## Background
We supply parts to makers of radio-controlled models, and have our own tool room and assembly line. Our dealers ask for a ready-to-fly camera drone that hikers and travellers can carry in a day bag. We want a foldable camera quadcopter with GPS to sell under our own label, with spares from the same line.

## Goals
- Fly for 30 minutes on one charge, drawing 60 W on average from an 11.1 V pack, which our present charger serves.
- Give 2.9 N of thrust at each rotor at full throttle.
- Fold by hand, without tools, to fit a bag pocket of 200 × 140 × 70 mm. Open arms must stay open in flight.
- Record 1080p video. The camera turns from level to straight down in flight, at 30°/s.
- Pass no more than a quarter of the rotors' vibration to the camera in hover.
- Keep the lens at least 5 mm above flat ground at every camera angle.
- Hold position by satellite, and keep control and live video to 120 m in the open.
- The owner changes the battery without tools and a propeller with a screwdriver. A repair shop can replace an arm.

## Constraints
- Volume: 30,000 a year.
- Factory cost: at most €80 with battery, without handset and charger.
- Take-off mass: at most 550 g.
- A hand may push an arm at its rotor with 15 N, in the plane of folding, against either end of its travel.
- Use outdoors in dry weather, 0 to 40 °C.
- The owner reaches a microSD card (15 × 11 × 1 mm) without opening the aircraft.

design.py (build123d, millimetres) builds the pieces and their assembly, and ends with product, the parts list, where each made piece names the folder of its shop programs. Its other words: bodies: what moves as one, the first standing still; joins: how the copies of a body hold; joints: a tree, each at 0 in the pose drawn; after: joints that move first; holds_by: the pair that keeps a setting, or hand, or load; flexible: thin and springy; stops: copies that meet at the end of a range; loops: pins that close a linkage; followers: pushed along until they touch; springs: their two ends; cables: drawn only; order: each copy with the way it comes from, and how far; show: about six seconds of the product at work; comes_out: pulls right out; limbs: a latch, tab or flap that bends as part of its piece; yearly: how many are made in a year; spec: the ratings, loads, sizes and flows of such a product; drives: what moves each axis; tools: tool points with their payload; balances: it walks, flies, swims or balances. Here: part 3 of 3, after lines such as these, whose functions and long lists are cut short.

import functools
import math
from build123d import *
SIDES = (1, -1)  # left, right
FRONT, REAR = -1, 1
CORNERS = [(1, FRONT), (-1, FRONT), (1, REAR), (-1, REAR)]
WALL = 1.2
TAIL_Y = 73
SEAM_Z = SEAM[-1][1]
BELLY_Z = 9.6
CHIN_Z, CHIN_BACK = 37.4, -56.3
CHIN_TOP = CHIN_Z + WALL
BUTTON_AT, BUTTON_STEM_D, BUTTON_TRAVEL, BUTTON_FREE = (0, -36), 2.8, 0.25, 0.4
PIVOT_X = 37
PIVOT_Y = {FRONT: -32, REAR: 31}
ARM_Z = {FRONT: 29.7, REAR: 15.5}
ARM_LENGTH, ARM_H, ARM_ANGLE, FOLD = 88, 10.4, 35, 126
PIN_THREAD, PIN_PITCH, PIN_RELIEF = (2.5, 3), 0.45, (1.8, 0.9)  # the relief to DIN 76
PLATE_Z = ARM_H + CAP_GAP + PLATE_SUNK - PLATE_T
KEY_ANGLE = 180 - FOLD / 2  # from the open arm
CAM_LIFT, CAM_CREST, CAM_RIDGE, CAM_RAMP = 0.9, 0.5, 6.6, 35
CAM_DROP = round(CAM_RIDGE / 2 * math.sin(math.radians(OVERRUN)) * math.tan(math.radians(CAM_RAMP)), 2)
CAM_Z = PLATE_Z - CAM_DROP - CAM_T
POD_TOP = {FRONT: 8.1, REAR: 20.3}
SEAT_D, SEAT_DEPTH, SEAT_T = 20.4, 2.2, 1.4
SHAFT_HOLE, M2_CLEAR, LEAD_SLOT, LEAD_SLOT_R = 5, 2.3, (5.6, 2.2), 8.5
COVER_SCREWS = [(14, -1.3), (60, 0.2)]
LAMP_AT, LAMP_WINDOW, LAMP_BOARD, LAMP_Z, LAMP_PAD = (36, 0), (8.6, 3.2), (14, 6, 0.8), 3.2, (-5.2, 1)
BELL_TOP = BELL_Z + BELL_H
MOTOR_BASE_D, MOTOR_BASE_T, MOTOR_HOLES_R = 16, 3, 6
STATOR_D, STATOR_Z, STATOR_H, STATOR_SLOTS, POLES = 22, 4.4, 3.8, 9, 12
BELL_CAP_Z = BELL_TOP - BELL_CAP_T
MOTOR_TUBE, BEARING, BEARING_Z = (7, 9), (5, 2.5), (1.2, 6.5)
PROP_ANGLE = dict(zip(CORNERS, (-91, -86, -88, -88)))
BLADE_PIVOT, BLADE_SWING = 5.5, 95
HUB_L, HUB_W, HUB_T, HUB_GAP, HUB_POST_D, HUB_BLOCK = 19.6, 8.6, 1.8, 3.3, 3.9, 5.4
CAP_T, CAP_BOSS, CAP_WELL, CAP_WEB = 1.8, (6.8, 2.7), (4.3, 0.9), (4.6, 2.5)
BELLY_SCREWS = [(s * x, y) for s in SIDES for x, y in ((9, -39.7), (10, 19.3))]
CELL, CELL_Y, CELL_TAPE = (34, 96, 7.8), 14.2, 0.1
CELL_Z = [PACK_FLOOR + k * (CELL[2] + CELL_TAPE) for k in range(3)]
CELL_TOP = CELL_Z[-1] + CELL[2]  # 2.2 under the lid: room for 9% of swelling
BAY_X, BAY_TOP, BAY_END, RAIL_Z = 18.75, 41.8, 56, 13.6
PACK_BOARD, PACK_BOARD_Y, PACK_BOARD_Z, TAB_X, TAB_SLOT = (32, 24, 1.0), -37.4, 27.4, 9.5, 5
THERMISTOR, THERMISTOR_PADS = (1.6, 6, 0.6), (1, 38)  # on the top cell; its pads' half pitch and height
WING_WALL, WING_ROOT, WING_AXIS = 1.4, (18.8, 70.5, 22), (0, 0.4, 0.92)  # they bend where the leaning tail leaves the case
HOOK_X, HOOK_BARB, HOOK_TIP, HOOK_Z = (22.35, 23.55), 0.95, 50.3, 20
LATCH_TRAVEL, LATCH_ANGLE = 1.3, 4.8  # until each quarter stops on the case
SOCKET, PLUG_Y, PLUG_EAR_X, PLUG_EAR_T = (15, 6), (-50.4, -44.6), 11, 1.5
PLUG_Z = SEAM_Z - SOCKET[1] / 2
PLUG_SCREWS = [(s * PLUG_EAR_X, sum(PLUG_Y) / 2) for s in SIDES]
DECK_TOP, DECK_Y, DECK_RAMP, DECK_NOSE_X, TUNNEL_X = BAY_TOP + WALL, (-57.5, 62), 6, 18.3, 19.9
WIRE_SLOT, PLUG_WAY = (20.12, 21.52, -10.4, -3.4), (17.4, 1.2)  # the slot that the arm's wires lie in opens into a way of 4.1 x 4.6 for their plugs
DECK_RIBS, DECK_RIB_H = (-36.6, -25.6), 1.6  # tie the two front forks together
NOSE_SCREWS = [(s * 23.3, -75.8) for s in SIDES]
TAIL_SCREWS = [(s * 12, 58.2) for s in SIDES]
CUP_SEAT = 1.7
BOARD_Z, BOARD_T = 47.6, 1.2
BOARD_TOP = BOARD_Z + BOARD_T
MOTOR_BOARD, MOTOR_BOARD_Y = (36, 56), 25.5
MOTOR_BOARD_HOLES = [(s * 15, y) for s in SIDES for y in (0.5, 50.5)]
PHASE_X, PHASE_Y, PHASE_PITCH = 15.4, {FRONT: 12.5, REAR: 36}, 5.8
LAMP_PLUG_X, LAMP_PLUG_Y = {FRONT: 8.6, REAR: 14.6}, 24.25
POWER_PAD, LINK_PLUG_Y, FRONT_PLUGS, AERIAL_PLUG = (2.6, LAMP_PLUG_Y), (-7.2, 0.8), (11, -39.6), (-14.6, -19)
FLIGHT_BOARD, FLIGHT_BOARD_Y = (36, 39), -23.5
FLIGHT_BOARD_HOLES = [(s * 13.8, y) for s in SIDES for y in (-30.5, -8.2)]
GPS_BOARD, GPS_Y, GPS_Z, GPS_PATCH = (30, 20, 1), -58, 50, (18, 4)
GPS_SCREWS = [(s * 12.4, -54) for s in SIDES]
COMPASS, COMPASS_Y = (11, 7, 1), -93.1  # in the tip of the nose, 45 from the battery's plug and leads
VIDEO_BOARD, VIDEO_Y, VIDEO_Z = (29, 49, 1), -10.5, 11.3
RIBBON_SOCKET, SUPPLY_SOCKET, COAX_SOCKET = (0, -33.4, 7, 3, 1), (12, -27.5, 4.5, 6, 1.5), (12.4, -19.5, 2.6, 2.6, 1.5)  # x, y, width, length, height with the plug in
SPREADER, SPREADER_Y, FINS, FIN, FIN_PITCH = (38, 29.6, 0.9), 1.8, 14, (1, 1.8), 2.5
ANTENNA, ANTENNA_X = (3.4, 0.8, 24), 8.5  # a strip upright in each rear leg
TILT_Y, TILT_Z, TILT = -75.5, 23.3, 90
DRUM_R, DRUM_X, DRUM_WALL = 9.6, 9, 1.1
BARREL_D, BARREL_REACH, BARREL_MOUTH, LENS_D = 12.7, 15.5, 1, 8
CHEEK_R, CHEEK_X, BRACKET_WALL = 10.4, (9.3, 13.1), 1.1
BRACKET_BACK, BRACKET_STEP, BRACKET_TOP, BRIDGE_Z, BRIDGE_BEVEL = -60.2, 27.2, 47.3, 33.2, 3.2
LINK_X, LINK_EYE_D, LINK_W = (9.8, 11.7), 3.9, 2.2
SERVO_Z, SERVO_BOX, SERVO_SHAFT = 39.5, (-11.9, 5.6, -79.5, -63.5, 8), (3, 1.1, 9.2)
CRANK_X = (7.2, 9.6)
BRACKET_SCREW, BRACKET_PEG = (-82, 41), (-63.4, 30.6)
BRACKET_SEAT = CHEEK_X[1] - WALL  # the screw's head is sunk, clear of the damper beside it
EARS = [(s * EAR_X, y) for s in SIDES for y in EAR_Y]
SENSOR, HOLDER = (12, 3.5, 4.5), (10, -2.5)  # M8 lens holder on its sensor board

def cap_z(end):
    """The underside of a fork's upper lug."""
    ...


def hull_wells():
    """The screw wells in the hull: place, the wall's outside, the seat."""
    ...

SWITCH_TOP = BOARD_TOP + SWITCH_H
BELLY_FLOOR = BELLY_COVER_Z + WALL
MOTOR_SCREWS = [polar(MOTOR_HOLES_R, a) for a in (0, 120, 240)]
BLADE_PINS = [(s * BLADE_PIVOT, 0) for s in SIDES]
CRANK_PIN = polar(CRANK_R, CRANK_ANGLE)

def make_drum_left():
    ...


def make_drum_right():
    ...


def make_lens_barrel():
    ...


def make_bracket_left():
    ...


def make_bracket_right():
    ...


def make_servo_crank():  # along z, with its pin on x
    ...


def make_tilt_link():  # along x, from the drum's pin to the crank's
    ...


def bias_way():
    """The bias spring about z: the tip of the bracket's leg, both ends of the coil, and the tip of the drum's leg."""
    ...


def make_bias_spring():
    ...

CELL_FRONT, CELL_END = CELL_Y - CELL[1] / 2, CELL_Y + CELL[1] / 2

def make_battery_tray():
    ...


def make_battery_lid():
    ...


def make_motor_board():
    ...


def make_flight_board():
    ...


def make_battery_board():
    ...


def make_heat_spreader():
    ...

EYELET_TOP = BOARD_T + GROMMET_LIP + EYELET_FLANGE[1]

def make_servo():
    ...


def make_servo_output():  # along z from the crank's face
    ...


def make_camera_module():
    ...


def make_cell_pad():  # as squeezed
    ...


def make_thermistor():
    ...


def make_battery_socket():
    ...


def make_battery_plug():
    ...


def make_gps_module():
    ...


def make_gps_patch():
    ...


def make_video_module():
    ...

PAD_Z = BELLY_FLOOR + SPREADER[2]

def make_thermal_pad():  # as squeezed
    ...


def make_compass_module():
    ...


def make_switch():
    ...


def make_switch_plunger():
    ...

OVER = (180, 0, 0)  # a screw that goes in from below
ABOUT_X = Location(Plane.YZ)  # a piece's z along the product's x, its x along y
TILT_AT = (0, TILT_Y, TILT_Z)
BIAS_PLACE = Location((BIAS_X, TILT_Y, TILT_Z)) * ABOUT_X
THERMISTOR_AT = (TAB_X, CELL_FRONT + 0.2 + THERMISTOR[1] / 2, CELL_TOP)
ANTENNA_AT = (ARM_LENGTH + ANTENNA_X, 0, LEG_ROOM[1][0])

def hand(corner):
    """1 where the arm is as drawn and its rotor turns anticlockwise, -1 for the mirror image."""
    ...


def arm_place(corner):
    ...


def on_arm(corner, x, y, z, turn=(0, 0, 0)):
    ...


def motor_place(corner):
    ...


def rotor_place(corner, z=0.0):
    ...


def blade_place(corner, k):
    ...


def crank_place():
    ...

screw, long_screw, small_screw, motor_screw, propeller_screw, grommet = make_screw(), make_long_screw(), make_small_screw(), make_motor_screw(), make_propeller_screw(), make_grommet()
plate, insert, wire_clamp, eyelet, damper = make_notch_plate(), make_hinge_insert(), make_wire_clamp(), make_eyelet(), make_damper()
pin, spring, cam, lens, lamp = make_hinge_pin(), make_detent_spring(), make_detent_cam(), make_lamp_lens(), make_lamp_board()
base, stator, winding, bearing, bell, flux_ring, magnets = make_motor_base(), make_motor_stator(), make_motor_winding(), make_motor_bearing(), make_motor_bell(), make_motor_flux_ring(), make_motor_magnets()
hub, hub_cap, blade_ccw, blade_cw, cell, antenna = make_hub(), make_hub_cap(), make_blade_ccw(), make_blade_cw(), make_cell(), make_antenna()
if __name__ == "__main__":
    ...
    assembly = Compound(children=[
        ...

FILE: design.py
        *[on_arm(c, 0, 0, PLATE_Z, (0, 0, hand(c) * KEY_ANGLE)) * plate for c in CORNERS],  # Notch plate
        *[on_arm(c, 0, 0, WALL) * spring for c in CORNERS],  # Detent spring
        *[on_arm(c, 0, 0, CAM_Z) * cam for c in CORNERS],  # Detent cam
        *[motor_place(c) * base for c in CORNERS],  # Motor base
        *[motor_place(c) * stator for c in CORNERS],  # Motor stator
        *[motor_place(c) * winding for c in CORNERS],  # Motor winding
        *[motor_place(c) * Location((0, 0, z)) * bearing for c in CORNERS for z in BEARING_Z],  # Motor bearing
        *[rotor_place(c) * bell for c in CORNERS],  # Motor bell
        *[rotor_place(c) * flux_ring for c in CORNERS],  # Motor flux ring
        *[rotor_place(c) * magnets for c in CORNERS],  # Motor magnets
        *[motor_place(c) * Location((*at, -SEAT_T), OVER) * motor_screw for c in CORNERS for at in MOTOR_SCREWS],  # Motor screw
        *[rotor_place(c, BELL_TOP) * hub for c in CORNERS],  # Propeller hub
        *[rotor_place(c, BELL_TOP + HUB_T + HUB_GAP) * hub_cap for c in CORNERS],  # Hub cap
        *[blade_place(c, k) * blade_cw for c in CORNERS if hand(c) < 0 for k in (0, 1)],  # Clockwise blade
        *[blade_place(c, k) * blade_ccw for c in CORNERS if hand(c) > 0 for k in (0, 1)],  # Anticlockwise blade
        *[rotor_place(c, BELL_TOP + HUB_T + HUB_GAP + CAP_WELL[1]) * Location((*at, 0)) * propeller_screw for c in CORNERS for at in BLADE_PINS],  # Propeller screw
        Location() * make_bracket_left(),  # Camera bracket left-1
        Location() * make_bracket_right(),  # Camera bracket right-1
        Location((BRACKET_SEAT, *BRACKET_SCREW)) * ABOUT_X * small_screw,  # Bracket screw-1
        Location(TILT_AT) * make_drum_left(),  # Camera drum left-1
        Location(TILT_AT) * make_drum_right(),  # Camera drum right-1
        Location(TILT_AT) * make_lens_barrel(),  # Lens barrel-1
        Location(TILT_AT) * make_camera_module(),  # Camera module-1
        Location() * make_servo(),  # Servo-1
        crank_place() * make_servo_output(),  # Servo output-1
        crank_place() * make_servo_crank(),  # Servo crank-1
        Location((LINK_X[0], TILT_Y + CRANK_PIN[0], TILT_Z + CRANK_PIN[1])) * ABOUT_X * Location((0, 0, 0), (0, 0, 90)) * make_tilt_link(),  # Tilt link-1
        BIAS_PLACE * make_bias_spring(),  # Bias spring-1
        *[Location((*at, CHIN_TOP)) * damper for at in EARS],  # Camera damper
        *[Location((*at, seat), OVER) * screw for at, _, seat in hull_wells()[:-2]],  # Frame screw
        *[Location((*at, z + CUP_SEAT), OVER) * screw for places, z in ((NOSE_SCREWS, CHIN_Z), (TAIL_SCREWS, BAY_TOP)) for at in places],  # Shell screw
        *[Location((*at, BELLY_Z - 0.9), OVER) * small_screw for at in BELLY_SCREWS],  # Belly screw
        Location((0, MOTOR_BOARD_Y, BOARD_Z)) * make_motor_board(),  # Motor board-1
        Location((0, FLIGHT_BOARD_Y, BOARD_Z)) * make_flight_board(),  # Flight board-1
        *[Location((*at, BOARD_Z)) * grommet for at in FLIGHT_BOARD_HOLES],  # Board grommet
        *[Location((*at, z)) * screw for places, z in ((MOTOR_BOARD_HOLES, BOARD_TOP), (GPS_SCREWS, GPS_Z + GPS_BOARD[2])) for at in places],  # Board screw
        *[Location((*at, BOARD_Z)) * eyelet for at in FLIGHT_BOARD_HOLES],  # Board eyelet

        *[Location((*at, BOARD_Z + EYELET_TOP)) * long_screw for at in FLIGHT_BOARD_HOLES],  # Grommet screw
        Location((*BUTTON_AT, BOARD_TOP)) * make_switch(),  # Power switch-1
        Location((*BUTTON_AT, BOARD_TOP)) * make_switch_plunger(),  # Switch plunger-1
        Location((0, GPS_Y, GPS_Z)) * make_gps_module(),  # GPS module-1
        Location((0, GPS_Y, GPS_Z + GPS_BOARD[2])) * make_gps_patch(),  # GPS patch-1
        Location((0, VIDEO_Y, VIDEO_Z)) * make_video_module(),  # Video module-1
        Location((0, SPREADER_Y, BELLY_FLOOR)) * make_heat_spreader(),  # Heat spreader-1
        Location((0, SPREADER_Y, PAD_Z)) * make_thermal_pad(),  # Thermal pad-1
        on_arm(CORNERS[2], *ANTENNA_AT) * antenna,  # Video antenna-1
        on_arm(CORNERS[3], *ANTENNA_AT) * antenna,  # Control antenna-1
        Location((0, COMPASS_Y, CHIN_TOP + COMPASS[1] / 2), (-90, 0, 0)) * make_compass_module(),  # Compass module-1
        Location() * make_battery_plug(),  # Battery plug-1
        *[Location((*at, PLUG_Z + PLUG_EAR_T)) * screw for at in PLUG_SCREWS],  # Plug screw
        Location() * make_battery_tray(),  # Battery tray-1
        Location() * make_battery_lid(),  # Battery lid-1
        *[Location((0, CELL_Y, z)) * cell for z in CELL_Z],  # Cell
        Location(THERMISTOR_AT) * make_thermistor(),  # Cell thermistor-1
        Location((0, CELL_Y, CELL_TOP)) * make_cell_pad(),  # Cell pad-1
        Location((0, PACK_BOARD_Y, PACK_BOARD_Z), (90, 0, 0)) * make_battery_board(),  # Battery board-1
        Location() * make_battery_socket(),  # Battery socket-1
    ])


# ---------------------------------------------------------------- the product

UP, DOWN, LEFT, RIGHT, AFT, AHEAD = [0, 0, 1], [0, 0, -1], [1, 0, 0], [-1, 0, 0], [0, 1, 0], [0, -1, 0]
NAME = dict(zip(CORNERS, ("front left", "front right", "rear left", "rear right")))
ARMS = dict(zip(CORNERS, ("Front arm left-1", "Front arm right-1", "Rear arm left-1", "Rear arm right-1")))
COVERS = dict(zip(CORNERS, ("Arm cover left-1", "Arm cover right-1", "Leg cover left-1", "Leg cover right-1")))
ANTENNAS = {CORNERS[2]: ["Video antenna-1"], CORNERS[3]: ["Control antenna-1"]}
LATCHES = dict(zip(SIDES, ("left latch", "right latch")))
BODY_COLOUR, BLACK = "#d4d2d4 plastic", "#1c1c1e plastic"
MOTOR = "brushless outrunner motor 2204, 1400 rpm/V, 11.1 V, 14 W in hover, 5 A peak, with two shielded ball bearings 2 x 5 x 2.5"
SERVO = "micro servo 2 g, 5 V, 0.03 N m, plastic gears 250:1, with potentiometer"
GPS = "GPS module with 18 mm ceramic patch, 5 V"
TACT = "tactile switch 6 x 6 x 4.3, surface mount, 12 V 50 mA"
GROMMET = "damping grommet 5.4 x 3.2 with brass eyelet"
ROTOR_SPEED = 12700 * 6  # degrees a second, at full throttle: 2.9 N and 0.031 N m; hover takes 8000 rpm and 0.012 N m
BLADE_FOLD, TRAILING, STOWED = 92, {FRONT: 15, REAR: 0}, {FRONT: 76, REAR: 88}  # blades trail while the arms swing, and are then laid along the flanks


def copies(piece, first, last=None):
    return [f"{piece}-{n}" for n in range(first, (last or first) + 1)]


def own(piece, corner, each=1):
    """The copies of a piece that belong to one corner."""
    k = CORNERS.index(corner)
    return copies(piece, k * each + 1, (k + 1) * each)


def one(piece, corner):
    return own(piece, corner)[0]


def blade(corner, k):
    return f"{'Anticlockwise' if hand(corner) > 0 else 'Clockwise'} blade-{2 * (corner[1] == REAR) + k + 1}"


def spot(place):
    return [round(v, 2) for v in place.position]


def made(folder, material, finish):
    return {"folder": folder, "material": material, "finish": finish}


def bought(name, material, finish, grams, **more):
    return {"bought": name, "material": material, "finish": finish, "grams": grams, **more}


def tapped(places, z0, z1):
    return [{"male": False, "d": 2, "pitch": 0.4, "from": [*at, z0], "to": [*at, z1]} for at in places]


def stator_of(corner):
    return [one("Motor base", corner), one("Motor stator", corner), one("Motor winding", corner), *own("Motor bearing", corner, 2)]


def rotor_of(corner):
    return [one("Motor bell", corner), one("Motor flux ring", corner), one("Motor magnets", corner)]


def shaft(corner, sense=1):
    """The way that a motor's shaft points."""
    return [round(sense * v, 5) for v in Plane(motor_place(corner)).z_dir]


def blades_folded(corner, hub=TRAILING, turns=0):
    """Both blades side by side, square to their hub, which stands at this angle to the arm."""
    n, end = NAME[corner], corner[1]
    return {f"{n} rotor": 360 * turns + hub[end] - PROP_ANGLE[corner], f"{n} blade 1": BLADE_FOLD, f"{n} blade 2": -BLADE_FOLD}


def corner_bodies(c):
    n = NAME[c]
    return {
        f"{n} arm": [ARMS[c], COVERS[c], *own("Cover screw", c, 2), one("Lamp lens", c), one("Lamp board", c), one("Wire clamp", c), one("Detent spring", c), *stator_of(c), *own("Motor screw", c, 3), *ANTENNAS.get(c, [])],
        f"{n} cam": own("Detent cam", c),
        f"{n} rotor": [*rotor_of(c), one("Propeller hub", c), one("Hub cap", c), *own("Propeller screw", c, 2)],
        **{f"{n} blade {k + 1}": [blade(c, k)] for k in (0, 1)},
    }


def corner_joints(c):
    n, ahead = NAME[c], (c[0], FRONT)
    first = blades_folded(c) | (blades_folded(ahead) | {f"{NAME[ahead]} fold": FOLD} if c[1] == REAR else {})
    return [
        {"name": f"{n} fold", "type": "hinge", "on": "body", "moves": f"{n} arm", "at": spot(on_arm(c, 0, 0, ARM_H / 2)), "axis": [0, 0, -hand(c)], "range": [0, FOLD], "after": first, "holds_by": [one("Detent cam", c), one("Notch plate", c)]},
        {"name": f"{n} detent", "type": "slide", "on": f"{n} arm", "moves": f"{n} cam", "at": spot(on_arm(c, 0, 0, CAM_Z)), "axis": UP, "range": [round(CAM_DROP - CAM_LIFT - 0.1, 2), 0]},
        {"name": f"{n} rotor", "type": "hinge", "on": f"{n} arm", "moves": f"{n} rotor", "at": spot(rotor_place(c, STATOR_Z)), "axis": shaft(c, hand(c))},
        *[{"name": f"{n} blade {k + 1}", "type": "hinge", "on": f"{n} rotor", "moves": f"{n} blade {k + 1}", "at": spot(blade_place(c, k)), "axis": shaft(c, hand(c)), "range": [-BLADE_SWING, BLADE_SWING], "holds_by": "load"} for k in (0, 1)],
    ]


def step(put, way=None, travel=20):
    put = [put] if isinstance(put, str) else put
    return {"put": put, "from": way, "travel": travel} if way else {"put": put}


def arm_steps(c):
    n = NAME[c]
    return [
        {"group": f"{n} cover", "steps": [step(COVERS[c]), step(one("Lamp lens", c), UP), step(one("Lamp board", c), UP), *[step(antenna, UP, 35) for antenna in ANTENNAS.get(c, [])]]},
        {"group": f"{n} arm", "steps": [step(ARMS[c]), step(stator_of(c) + rotor_of(c), shaft(c)), step(own("Motor screw", c, 3), shaft(c, -1), 30), step(one("Wire clamp", c), DOWN),
                                        step(f"@{n} cover", DOWN, 30), step(own("Cover screw", c, 2), DOWN)]},
        step(f"@{n} arm", UP, 40),
        *[step(one(piece, c), UP) for piece in ("Detent spring", "Detent cam", "Notch plate", "Hinge pin")],
    ]


# Cable ways, each point with the cable's heading there
def way_on_arm(c, points):
    turn = Location((0, 0, 0), arm_place(c).orientation)
    return [[f"{NAME[c]} arm", spot(on_arm(c, *p)), spot(turn * Location((d[0], hand(c) * d[1], d[2])))] for p, d in points]


def way(points, s=1, body="body"):
    return [[body, [round(s * p[0], 2), round(p[1], 2), round(p[2], 2)], [s * d[0], d[1], d[2]]] for p, d in points]


def round_hinge(c, k):
    """A wire from the bush that grips it, round the arm's eye and through a loop in the hull's window.
    Folding unwinds 14 of it from the eye, and the loop rolls 7 along the window with its radius unchanged."""
    s, end = c
    z, apart = WIRE_HEIGHTS[k], WIRE_R + LOOP_R
    ax, ay = -math.sqrt(apart**2 - LOOP_AT**2) / apart, LOOP_AT / apart
    near = lambda x, u: (PIVOT_X + x, PIVOT_Y[end] + end * u, ARM_Z[end] + z)
    loop = [(near(WIRE_R * ax, WIRE_R * ay), [round(ay, 2), -end * round(ax, 2), 0]), (near(apart * ax, LOOP_AT + LOOP_R), RIGHT), (near(apart * ax - LOOP_R, LOOP_AT), [0, -end, (0, 0.15, 0.3, 0.4, 0.5, 0)[k]])]
    return way_on_arm(c, [((COVER_SCREWS[0][0], -6.4, z), RIGHT), ((0, -WIRE_R, z), RIGHT)]) + way(loop, s)


def up_slot(c, k):
    """On from the loop, up through the frame."""
    y, z = PIVOT_Y[c[1]] + c[1] * WIRE_LANES[k], cap_z(c[1])
    return round_hinge(c, k) + way([((LANE_X, y, z + 1.2), UP), ((LANE_X, y, z + 4), UP)], c[0])


def arm_lead(c, k):
    """A phase wire or one of the lamp's, from the arm to the motor board."""
    s, end = c
    phase, z, y = k not in LAMP_WIRES, WIRE_HEIGHTS[k] - 0.75, PIVOT_Y[end] + end * WIRE_LANES[k]
    if phase:
        side, drop, x = 1.3 * (k - 1), {FRONT: 2.0, REAR: 4.6}[end], ARM_LENGTH - LEAD_SLOT_R
        start = [((x, side, POD_TOP[end] + 1.1), DOWN), ((x, side, drop + 3.3), DOWN), ((x - 3.5, side, drop), RIGHT), ((60, -3.8, z), RIGHT), ((30, -4.8, z), RIGHT), ((23.5, -5.15, z + 0.4), [-1, -0.12, 0.1])]
        pad_x, pad_y = PHASE_X, PHASE_Y[end] + end * (k - 1) * PHASE_PITCH
    else:
        start = [((LAMP_AT[0] + LAMP_PAD[0], end * (7 - 2 * k) * LAMP_PAD[1], LAMP_Z + LAMP_BOARD[2] + 0.2), [-1, 0, 0.3]), ((19.5, -5.3, z + 0.4), [-1, -0.4, 0.15])]
        pad_x, pad_y = LAMP_PLUG_X[end], LAMP_PLUG_Y + k - 3.5
    high = BOARD_TOP + (4.6 + 0.6 * k if end == FRONT else 4.4 + 1.6 * (not phase))
    if end == FRONT:
        over = [((LANE_X - 0.6, y + 8, high), AFT), ((LANE_X - 0.6, pad_y - 10, high), AFT), ((pad_x + 2.9, pad_y - 3.1, high), [-1, 1, 0])]
    elif phase:
        over = [((LANE_X, y, DECK_TOP - 1 - 2 * k), UP), ((LANE_X - 0.5, pad_y - 5.6, high - 2.4), [-0.1, 1, 0.9]), ((pad_x + 2.6, pad_y - 2.4, high), [-1, 1, 0])]
    else:
        over = [((LANE_X, y, DECK_TOP - 2), UP), ((LANE_X - 1.5, y, BOARD_Z - 1), UP), ((LANE_X - 1.3, pad_y, high - 2.5), UP), ((pad_x + 2.5, pad_y, high), RIGHT), ((pad_x, pad_y, high - 2.5), DOWN)]
    points = way_on_arm(c, start) + up_slot(c, k) + way([*over, ((pad_x, pad_y, BOARD_TOP + 0.8), DOWN), ((pad_x, pad_y, BOARD_TOP), DOWN)], s)
    return {"d": 1.1 if phase else 0.7, "finish": "light grey plastic", "through": points}


def antenna_lead(c):
    """From a rear leg along its arm: the left one under the battery to the video module, the right one up to the flight board."""
    x, _, z = ANTENNA_AT
    top, low = z + ANTENNA[2], WIRE_HEIGHTS[COAX] - 0.75
    points = way_on_arm(c, [((x, 0, top), UP), ((x - 3.2, -0.8, top + 3.2), [-1, -0.25, 0]), ((ARM_LENGTH - 6, -3.1, 7.6), [-1, 0, -0.6]), ((70, -3.4, low), RIGHT), ((60, -3.8, low), RIGHT), ((30, -4.8, low), RIGHT), ((23.5, -5.15, low + 0.4), [-1, -0.12, 0.1])])
    if c[0] > 0:
        sx, sy, wide, *_ = COAX_SOCKET
        points += round_hinge(c, COAX) + way([((20.3, 23.8, 15), [-0.5, -0.4, -1]), ((GUTTER[0], 20.5, GUTTER[1]), AHEAD), ((GUTTER[0], sy + 9, GUTTER[1]), AHEAD), ((GUTTER[0] - 0.1, sy + 2.6, 11.3), [-0.15, -1, -0.3]), ((sx + wide / 2, sy, SOCKET_Z), RIGHT)])
    else:
        px, py = AERIAL_PLUG
        points += up_slot(c, COAX) + way([((LANE_X, 14, 41), [0, -1, 0.8]), ((LANE_X - 1.2, 2, BOARD_Z - 1), AHEAD), ((LANE_X - 1.2, py + 9, BOARD_Z), [0, -1, 0.3]), ((LANE_X - 2.3, py + 2.4, BOARD_TOP + 1.2), [-0.7, -1, 0.1]), ((-px, py, BOARD_TOP + 1), RIGHT)], -1)
    return {"d": 0.8, "finish": "grey plastic", "through": points}


def loop_over(x, y0, y1, z0=BOARD_TOP):
    """A wire's arch into an upright plug at y1."""
    top = BOARD_TOP + PLUG_HEIGHT
    return [((x, y0, z0), UP), ((x, y0, top), UP), ((x, (y0 + y1) / 2, top + abs(y1 - y0) / 2), [0, math.copysign(1, y1 - y0), 0]), ((x, y1, top), DOWN), ((x, y1, BOARD_TOP), DOWN)]


def poles(count, middle=0.0, pitch=1.0):
    """Where each wire of a flat lead lies, and its colour: supply and ground come first."""
    return [(middle + pitch * ((count - 1) / 2 - k), ("red", "black", "white")[min(k, 2)] + " plastic") for k in range(count)]


LAMP_WIRES, COAX, PLUG_HEIGHT = (3, 4), 5, 4.3  # an arm's wires 0 to 2 are its motor's phases
WIRE_HEIGHTS, WIRE_LANES = (4.35, 5.5, 6.65, 7.6, 8.35, 3.4), (-9, -7.9, -6.8, -5.9, -5.2, -9.95)  # in the arm, and in the frame's slot outward from the pivot
WIRE_R, LOOP_R, LOOP_AT, LANE_X = 6.25, 4.4, -3.2, sum(WIRE_SLOT[:2]) / 2
GAP_Y = (GPS_Y + GPS_BOARD[1] / 2 + FLIGHT_BOARD_Y - FLIGHT_BOARD[1] / 2) / 2  # between GPS module and flight board
GUTTER, SOCKET_Z, PLUG_MIDDLE = (17.8, 12.4), VIDEO_Z - 0.8, sum(PLUG_Y) / 2  # the gutter (x, z) runs under the battery, outside its rail
PAIR_X, PAIR_Z = 1.1, DECK_TOP + DECK_RIB_H + 1.2  # the battery's leads touch, so that their fields cancel
RIBBON_WAY = [  # (y, z): a rolling loop between drum and servo, 28 long to the notch where looking down takes 23; then down the bow to the video module
    ((-65.4, 28.5), UP), ((-68.4, 31), [0, -1, 0.55]), ((-72.2, 32.9), [0, -1, 0.25]), ((-73.2, 34.1), UP), ((-72, 35.25), AFT), ((-63.6, 35.25), AFT), ((-62.4, 36.5), UP), ((-62.4, 38.2), UP), ((-60.4, 40.2), AFT),
    ((-56.4, 38), [0, 0.4, -1]), ((-52.4, 24), [0, 0.3, -1]), ((-49.4, 15), [0, 0.4, -1]), ((-44, 12.2), [0, 1, -0.15]), ((RIBBON_SOCKET[1] - RIBBON_SOCKET[3] / 2, VIDEO_Z - 0.5), AFT)]

product = {
    "name": "Folding GPS camera quadcopter",
    "yearly": 30000,
    "pieces": {
        "Hull": made("hull", "PC-ABS", BODY_COLOUR),
        "Frame": made("frame", "PC-ABS", BODY_COLOUR),
        "Top shell": made("top_shell", "PC-ABS", BODY_COLOUR),
        "Roof strip": made("roof_strip", "ABS", "#202023 plastic"),
        "Light guide": made("light_guide", "PC", "#7be3a6 plastic"),
        "Button": made("button", "ABS", "#18241e plastic"),
        "Visor": made("visor", "PC", "#101012 plastic"),
        "Belly cover": made("belly_cover", "PC-ABS", BODY_COLOUR),
        **{copy[:-2]: made(copy[:-2].lower().replace(" ", "_"), material, BODY_COLOUR) for held, material in ((ARMS, "PA6-GF30"), (COVERS, "PC-ABS")) for copy in held.values()},
        "Lamp lens": made("lamp_lens", "PC", "clear"),
        "Lamp board": made("lamp_board", "FR4", "green"),
        "Detent spring": made("detent_spring", "stainless steel 304", "stainless steel"),
        "Detent cam": made("detent_cam", "acetal (POM)", "white plastic"),
        "Hinge pin": made("hinge_pin", "bolt steel 23MnB4", "zinc steel") | {"threads": [{"male": True, "d": PIN_THREAD[0], "pitch": PIN_PITCH, "from": [0, 0, -PIN_RELIEF[1]], "to": [0, 0, -PIN_THREAD[1]]}]},  # with a locking patch
        "Notch plate": made("notch_plate", "zinc", "zinc"),
        "Propeller hub": made("hub", "PA6-GF30", BLACK),
        "Hub cap": made("hub_cap", "PA6-GF30", BLACK),
        "Clockwise blade": made("blade_cw", "PA6-GF30", "#2a2a2c plastic"),
        "Anticlockwise blade": made("blade_ccw", "PA6-GF30", "#2a2a2c plastic"),
        "Camera bracket left": made("bracket_left", "ABS", BODY_COLOUR),
        "Camera bracket right": made("bracket_right", "ABS", BODY_COLOUR),
        "Camera drum left": made("drum_left", "ABS", "#bdbbbc plastic"),
        "Camera drum right": made("drum_right", "ABS", "#bdbbbc plastic"),
        "Lens barrel": made("lens_barrel", "ABS", "#c9c9cb plastic"),
        "Servo crank": made("servo_crank", "acetal (POM)", "white plastic"),
        "Tilt link": made("tilt_link", "PA6", "black plastic"),
        "Bias spring": made("bias_spring", "stainless spring steel 301", "stainless steel") | {"flexible": True},
        "Motor board": made("motor_board", "FR4", "black"),
        "Flight board": made("flight_board", "FR4", "black"),
        "Battery board": made("battery_board", "FR4", "green"),
        "Heat spreader": made("heat_spreader", "aluminium 6063-T6", "aluminium"),
        "Battery tray": made("battery_tray", "PC-ABS V0", BODY_COLOUR),
        "Battery lid": made("battery_lid", "PC-ABS V0", BODY_COLOUR),
        "Motor base": bought(MOTOR, "aluminium", "aluminium", 1.8, threads=tapped(MOTOR_SCREWS, 0, MOTOR_BASE_T)),
        "Motor stator": bought(MOTOR, "electrical steel", "dark grey paint", 4.7),
        "Motor winding": bought(MOTOR, "copper", "copper", 4.2),
        "Motor bearing": bought(MOTOR, "bearing steel", "steel", 0.2),
        "Motor bell": bought(MOTOR, "aluminium", "#c2c1c3 paint", 1.9, threads=tapped(BLADE_PINS, BELL_TOP, BELL_CAP_Z)),
        "Motor flux ring": bought(MOTOR, "steel", "#c2c1c3 paint", 3.5),
        "Motor magnets": bought(MOTOR, "steel", "nickel", 2.5),
        "Servo": bought(SERVO, "ABS", "black plastic", 2),
        "Servo output": bought(SERVO, "acetal", "white plastic", 0.1),
        "Camera module": bought("camera module 1080p with M8 lens and flat ribbon", "glass", "#14161f plastic", 3),
        "GPS module": bought(GPS, "FR4", "#1c3f8a paint", 3),
        "GPS patch": bought(GPS, "ceramic", "#d8b49a paint", 6),
        "Video module": bought("5 GHz Wi-Fi video module with microSD socket and temperature sensor, 5 V 2 W", "FR4", "#1a1a1a paint", 6),
        "Thermal pad": bought("thermal pad 22 x 22 x 1, self-adhesive", "silicone", "#6fb4e0 rubber", 0.9),
        "Video antenna": bought("strip antenna 5 GHz on coaxial lead with U.FL plug", "FR4", "black paint", 0.7),
        "Control antenna": bought("strip antenna 2.4 GHz on coaxial lead with U.FL plug", "FR4", "black paint", 0.7),
        "Compass module": bought("three-axis compass module, I2C, 5 V", "FR4", "#1c3f8a paint", 0.3),
        "Power switch": bought(TACT, "PA6", "black plastic", 0.2),
        "Switch plunger": bought(TACT, "PA6", "black plastic", 0.03),
        "Battery plug": bought("blade battery plug, 4 poles, keyed, 30 A", "PA6", "black plastic", 1.8),
        "Battery socket": bought("blade battery socket, 4 poles, keyed, 30 A", "PA6", "black plastic", 1.4),
        "Cell": bought("lithium polymer pouch cell 783496, 3.7 V 3000 mAh, 10 C", "aluminium", "aluminium", 56),
        "Cell pad": bought("soft open-cell foam pad 28 x 82 x 3, self-adhesive", "foam", "black rubber", 0.3),
        "Cell thermistor": bought("film thermistor NTC 10k B3435 on leads", "PET", "#b8742a plastic", 0.05),
        "Board grommet": bought(GROMMET, "silicone", "#3c6fd0 rubber", 0.05),
        "Board eyelet": bought(GROMMET, "brass", "brass", 0.1),
        "Camera damper": bought("hollow damping ball 6.6 x 4.6, 30 Shore A", "silicone", "#3c6fd0 rubber", 0.1),
        "Wire clamp": bought("silicone bush 10 x 3 x 6", "silicone", "white rubber", 0.5),
        "Hinge insert": {"bought": "INSERT M2.5x3"},
        "Motor screw": {"bought": "ISO7045 M2x4"},  # with a locking patch
        "Propeller screw": {"bought": "ISO7045 M2x8", "finish": "blackened steel"},  # with a locking patch
        **{f"{use} screw": {"bought": "TAPPING 1.7x6"} for use in ("Frame", "Shell", "Board", "Plug")},
        "Grommet screw": {"bought": "TAPPING 1.7x7"},
        **{f"{use} screw": {"bought": "TAPPING 1.4x4"} for use in ("Cover", "Bracket", "Belly")},
    },
    "bodies": {
        "body": ["Hull-1"],
        **{name: held for c in CORNERS for name, held in corner_bodies(c).items()},
        "camera": ["Camera drum left-1", "Camera drum right-1", "Lens barrel-1", "Camera module-1"],
        "crank": ["Servo output-1", "Servo crank-1"],
        "link": ["Tilt link-1"],
        "button": ["Button-1", "Switch plunger-1"],
        "battery": ["Battery tray-1", "Battery lid-1", *copies("Cell", 1, 3), "Cell pad-1", "Cell thermistor-1", "Battery board-1", "Battery socket-1"],
    },
    "joins": [
        *[[one("Lamp lens", c), other, "glue"] for c in CORNERS for other in (COVERS[c], one("Lamp board", c))],
        *[[piece, "Top shell-1", "glue"] for piece in ("Roof strip-1", "Light guide-1", "Visor-1")],
        *[[antenna, COVERS[c], "glue"] for c, (antenna,) in ANTENNAS.items()],
        ["Compass module-1", "Hull-1", "glue"],
        *[[one("Hinge insert", c), "Hull-1", "press"] for c in CORNERS],  # knurled, and set in hot
        ["Camera drum left-1", "Camera drum right-1", "glue"],
        ["Lens barrel-1", "Camera drum right-1", "glue"],
        ["Servo crank-1", "Servo output-1", "press"],  # a flat carries the torque, and the bracket's wall keeps it on
        ["Power switch-1", "Flight board-1", "solder"],
        ["Button-1", "Switch plunger-1", "rests"],
        ["Thermal pad-1", "Heat spreader-1", "glue"],
        ["Battery socket-1", "Battery board-1", "solder"],
        ["Battery tray-1", "Battery lid-1", "weld"],  # by ultrasound
        *[[piece, "Cell-3", "glue"] for piece in ("Cell pad-1", "Cell thermistor-1")],
        *[[under, cell, "glue"] for under, cell in zip(["Battery tray-1", *copies("Cell", 1, 2)], copies("Cell", 1, 3))],  # double-sided tape
    ],
    "joints": [
        *[joint for c in CORNERS for joint in corner_joints(c)],
        {"name": "camera tilt", "type": "hinge", "on": "body", "moves": "camera", "at": TILT_AT, "axis": LEFT, "range": [0, TILT]},
        {"name": "servo", "type": "hinge", "on": "body", "moves": "crank", "at": [CRANK_X[0], TILT_Y, SERVO_Z], "axis": LEFT},
        {"name": "link", "type": "hinge", "on": "camera", "moves": "link", "at": [sum(LINK_X) / 2, TILT_Y + CRANK_PIN[0], TILT_Z + CRANK_PIN[1]], "axis": LEFT},
        {"name": "button", "type": "slide", "on": "body", "moves": "button", "at": [*BUTTON_AT, SWITCH_TOP], "axis": DOWN, "range": [0, BUTTON_TRAVEL], "holds_by": ["Switch plunger-1", "Power switch-1"]},
        {"name": "battery", "type": "slide", "on": "body", "moves": "battery", "at": [0, CELL_Y, SEAM_Z], "axis": AFT, "range": [0, 120], "comes_out": True, "after": {name: LATCH_ANGLE for name in LATCHES.values()}, "holds_by": ["Battery tray-1", "Hull-1"]},
    ],
    "loops": [{"between": ["link", "crank"], "at": [sum(LINK_X) / 2, TILT_Y + CRANK_PIN[0], SERVO_Z + CRANK_PIN[1]], "axis": LEFT}],
    "limbs": [{"name": name, "of": "Battery tray-1", "box": [[min(s * WING_ROOT[0], s * 27), HOOK_TIP - 0.5, 5], [max(s * WING_ROOT[0], s * 27), TAIL_Y + 3, SEAM_Z]],
               "at": [s * WING_ROOT[0], *WING_ROOT[1:]], "axis": [-s * v for v in WING_AXIS], "range": [0, LATCH_ANGLE]} for s, name in LATCHES.items()],
    "stops": [
        *[{"joint": f"{NAME[c]} fold", "at": at, "between": [ARMS[c], "Hull-1"]} for c in CORNERS for at in (0, FOLD)],
        *[{"joint": f"{NAME[c]} blade {k + 1}", "at": s * BLADE_SWING, "between": [blade(c, k), one("Propeller hub", c)]} for c in CORNERS for k in (0, 1) for s in SIDES],
        {"joint": "button", "at": BUTTON_TRAVEL, "between": ["Switch plunger-1", "Power switch-1"]},
        {"joint": "battery", "at": 0, "between": ["Battery tray-1", "Hull-1"]},
    ],
    "followers": [{"joint": f"{NAME[c]} detent", "between": [one("Detent cam", c), one("Notch plate", c)], "toward": 1} for c in CORNERS],
    "springs": [
        *[{"copy": one("Detent spring", c), "from": [f"{NAME[c]} arm", spot(on_arm(c, 0, 0, WALL))], "to": [f"{NAME[c]} cam", spot(on_arm(c, 0, 0, CAM_Z))]} for c in CORNERS],
        {"copy": "Bias spring-1", "from": ["body", spot(BIAS_PLACE * Location(bias_way()[0]))], "to": ["camera", spot(BIAS_PLACE * Location(bias_way()[-1]))]},
    ],
    "drives": [
        *[{"joint": f"{NAME[c]} rotor", "by": [one("Motor base", c), one("Motor bell", c)], "rated": 0.025, "peak": 0.034, "speed": ROTOR_SPEED, "brake": False} for c in CORNERS],
        {"joint": "camera tilt", "by": ["Servo-1", "Servo output-1"], "rated": 0.015, "peak": 0.03, "speed": 30, "brake": False},
    ],
    "tools": [{"on": "Camera module-1", "at": [0, TILT_Y - BARREL_REACH, TILT_Z], "payload_kg": 0}],
    "balances": True,
    # Rails
    #   11.1 V, 5.5 A in hover, 20 A peak: three cells, through the battery board's 40 A fuse and protection switch, the blade plug and two 16 AWG FEP leads to the motor board
    #     the switch opens at 35 A, at 4.25 or 2.8 V on a cell, and at 65 C on the top cell's thermistor (45 C on charge); its chip balances the cells, so the plug has two blades a pole and no taps
    #   5 V, 1 A: step-down converter on the motor board, switched by the flight board; feeds the lamps, and through the link lead the flight board, servo, video, GPS and compass modules
    #   3.3 V: a regulator on the flight board, 0.15 A for processor, inertial sensor, barometer and radio; another on the motor board, 0.03 A for the speed controllers and the current amplifier
    # Loads and inputs
    #   each motor, 5 A peak: its own sensorless speed controller on the motor board (a processor and three MOSFET half bridges), three fine-stranded 24 AWG FEP phase wires through the arm; no brake, no encoder
    #     a controller keeps its output within 2 V of the back-EMF, which is 5 A, and cuts a blocked motor
    #   pack current, by a shunt on the motor board, and pack voltage: through the link lead to the flight board, which holds the current to 20 A, corrects the compass by it, and lands at 3.3 Wh left or 10.2 V in hover
    #   each arm lamp: 5 V from the motor board, twin lead through the arm
    #   tilt servo and video module: the flight board's camera plug; camera module: ribbon to the video module
    #     a switch on the flight board cuts the video module's supply when it reports 55 C, or stops reporting, while the rotors stand still
    #   GPS module: the flight board's GPS plug, whose I2C lines and supply go on through four wires to the compass
    #   antennas: coaxial leads through the rear arms, 5 GHz to the video module and 2.4 GHz to the flight board
    #   stop: the power button, or the handset, makes the processor drop the RUN line of all four speed controllers; there is no wired stop and no fan
    "cables": [
        *[arm_lead(c, k) for c in CORNERS for k in range(5)],
        *[antenna_lead(c) for c in ANTENNAS],
        *[{"d": 2.2, "finish": colour, "through": way([((POWER_PAD[0], PLUG_MIDDLE, PLUG_Z + SOCKET[1]), UP), ((PAIR_X, PLUG_MIDDLE, PAIR_Z - 7), UP), ((PAIR_X, PLUG_MIDDLE + 7, PAIR_Z), AFT), ((PAIR_X, DECK_RIBS[1] + 1, PAIR_Z), AFT),
                                                      ((PAIR_X, -12, DECK_TOP + 1.3), AFT), ((PAIR_X, POWER_PAD[1] - 11, DECK_TOP + 1.3), AFT), ((*POWER_PAD, BOARD_Z), [0.15, 1, 0.7])], s)} for s, colour in zip(SIDES, ("red plastic", "black plastic"))],
        *[{"d": 0.7, "finish": colour, "through": way(loop_over(x, *LINK_PLUG_Y))} for x, colour in poles(10)],
        *[{"d": 0.7, "finish": colour, "through": way([((x, GPS_Y + GPS_BOARD[1] / 2 - 1, GPS_Z + GPS_BOARD[2] + 0.2), [0, 0.6, 1]), *loop_over(x, GAP_Y, FRONT_PLUGS[1])[2:]])} for x, colour in poles(6, -FRONT_PLUGS[0])],
        *[{"d": 0.6, "finish": colour, "through": way([((x - 7, SERVO_BOX[3], SERVO_Z + 3), [0, 1, 0.2]), ((x - 6.5, DECK_Y[0], 44), [0.2, 1, 0.1]), ((x - 1.2, GAP_Y - 3.5, 44.6), [0.5, 1, 0]), *loop_over(x, GAP_Y, FRONT_PLUGS[1], 47.6)])}
          for x, colour in poles(3, FRONT_PLUGS[0] - 2)],
        *[{"d": 0.5, "finish": colour, "through": way([((x, COMPASS_Y + COMPASS[2], CHIN_TOP + COMPASS[1] - 1), AFT), ((x, TILT_Y - CHEEK_R - 2.5, BRACKET_TOP), [0, 1, 1]), ((x, TILT_Y - 5, BRACKET_TOP + 1.3), AFT),
                                                      ((x, GPS_Y - 13, BRACKET_TOP + 1.3), AFT), ((x, GPS_Y - GPS_BOARD[1] / 2 + 1.5, GPS_Z), [0, 1, 0.8])])} for x, colour in poles(4)],
        *[{"d": 0.4, "finish": colour, "through": way([((SUPPLY_SOCKET[0] + SUPPLY_SOCKET[2] / 2, SUPPLY_SOCKET[1] + k, SOCKET_Z), LEFT), ((GUTTER[0] + 0.42 * k, SUPPLY_SOCKET[1] - 3.2, 11.4), [0, -1, 0.3]), ((GUTTER[0] + 0.42 * k, -39, GUTTER[1]), AHEAD),
                                                      ((15.8 + 0.42 * k, GAP_Y, 16.5), [-0.3, 0, 1]), ((14.3 + 0.42 * k, GAP_Y, 26), UP), ((14.3 + 0.42 * k, GAP_Y, DECK_TOP), UP), *loop_over(FRONT_PLUGS[0] + 1.5 + k, GAP_Y, FRONT_PLUGS[1])[1:]])}
          for k, colour in poles(4)],
        *[{"d": 0.3, "finish": "black plastic", "through": way([((x, TILT_Y + SENSOR[2], TILT_Z + 4), AFT), ((x, TILT_Y + DRUM_R - 0.7, TILT_Z + 4), AFT)], body="camera") + way([((x, *at), heading) for at, heading in RIBBON_WAY])} for x, _ in poles(6, 0, 0.5)],
        *[{"d": 0.3, "finish": "nickel", "through": way([((s * TAB_X, y, z + CELL[2] / 2), AHEAD) for y in (CELL_FRONT, PACK_BOARD_Y)], body="battery")} for z in CELL_Z for s in SIDES],
        *[{"d": 0.3, "finish": "black plastic", "through": way([((TAB_X + 0.4 * s, CELL_FRONT + 0.2, CELL_TOP + 0.3), AHEAD), ((TAB_X + THERMISTOR_PADS[0] * s, PACK_BOARD_Y, THERMISTOR_PADS[1]), AHEAD)], body="battery")} for s in SIDES],
    ],
    "order": [
        step("Hull-1"),
        step(copies("Hinge insert", 1, 4), UP),
        step("Compass module-1", UP),
        step("Battery plug-1", UP, 30),
        step(copies("Plug screw", 1, 2), UP, 30),
        {"group": "optics", "steps": [step("Camera module-1"), step("Lens barrel-1", AHEAD)]},
        {"group": "drum", "steps": [step("Camera drum right-1"), step("@optics", LEFT), step("Camera drum left-1", LEFT)]},
        {"group": "camera", "steps": [step("Camera bracket right-1"), step(["Servo-1", "Servo output-1"], LEFT, 30), step("Servo crank-1", LEFT), step("Bias spring-1", LEFT, 30), step("@drum", LEFT, 30), step("Tilt link-1", LEFT),
                                      step("Camera bracket left-1", LEFT), step("Bracket screw-1", LEFT), step(copies("Camera damper", 1, 2), LEFT), step(copies("Camera damper", 3, 4), RIGHT)]},
        step("@camera", UP, 40),
        *[s for c in CORNERS for s in arm_steps(c)],
        step("Frame-1", UP, 35),
        step(copies("Frame screw", 1, 8), DOWN, 40),
        step("Video module-1", DOWN),
        {"group": "belly", "steps": [step("Belly cover-1"), step("Heat spreader-1", UP), step("Thermal pad-1", UP)]},
        step("@belly", DOWN),
        step(copies("Belly screw", 1, 4), DOWN),
        step("Motor board-1", UP),
        {"group": "flight board", "steps": [step("Flight board-1"), step(["Power switch-1", "Switch plunger-1"], UP), step(copies("Board grommet", 1, 4) + copies("Board eyelet", 1, 4), UP)]},
        step("@flight board", UP),
        step(["GPS module-1", "GPS patch-1"], UP),
        step(copies("Board screw", 1, 6) + copies("Grommet screw", 1, 4), UP),
        step("Button-1", UP),
        {"group": "top", "steps": [step("Top shell-1"), step("Roof strip-1", UP), step("Light guide-1", DOWN, 35), {"put": ["Visor-1"], "path": [[0, 4, 0], [0, 0, -20]]}]},
        step("@top", UP, 40),
        step(copies("Shell screw", 1, 4), DOWN, 45),
        *[step(put, shaft(c)) for c in CORNERS for put in (one("Propeller hub", c), [blade(c, 0), blade(c, 1)], one("Hub cap", c), own("Propeller screw", c, 2))],
        {"group": "battery board", "steps": [step("Battery board-1"), step("Battery socket-1", AHEAD)]},
        {"group": "cells", "steps": [step("Cell-1"), *[step(cell, UP) for cell in copies("Cell", 2, 3)], step(["Cell pad-1", "Cell thermistor-1"], UP)]},
        {"group": "battery", "steps": [step("Battery tray-1"), step(["@cells", "@battery board"], UP, 30), step("Battery lid-1", UP, 30)]},  # the tabs are soldered to the board outside the tray
        step("@battery", AFT, 125),
    ],
    "show": [
        {"move": {f"{NAME[c]} rotor": 1080 for c in CORNERS} | {"camera tilt": TILT}, "seconds": 1.4, "steady": True},
        {"move": {f"{NAME[c]} rotor": 2160 for c in CORNERS} | {"camera tilt": 0}, "seconds": 1.4, "steady": True},
        {"move": {joint: to for c in CORNERS for joint, to in blades_folded(c, TRAILING, 6).items()}, "seconds": 0.7},
        *[{"move": {f"{NAME[c]} fold": FOLD for c in two}, "seconds": 1} for two in (CORNERS[:2], CORNERS[2:])],
        *[{"move": {joint: to for c in two for joint, to in blades_folded(c, STOWED, 6).items()}, "seconds": 0.5} for two in (CORNERS[2:], CORNERS[:2])],
    ],
    "spec": {"grams": 455, "size": [None, None, 60], "volts": 11.1, "watts": 60, "run_hours": 0.5,
             "loads": [load for c in CORNERS[::2] for load in ({"on": one("Hub cap", c), "newtons": 2.9, "way": UP}, {"joint": f"{NAME[c]} fold", "newtons": 15})]},  # full thrust, and a hand that folds an arm; the right side mirrors the left
}
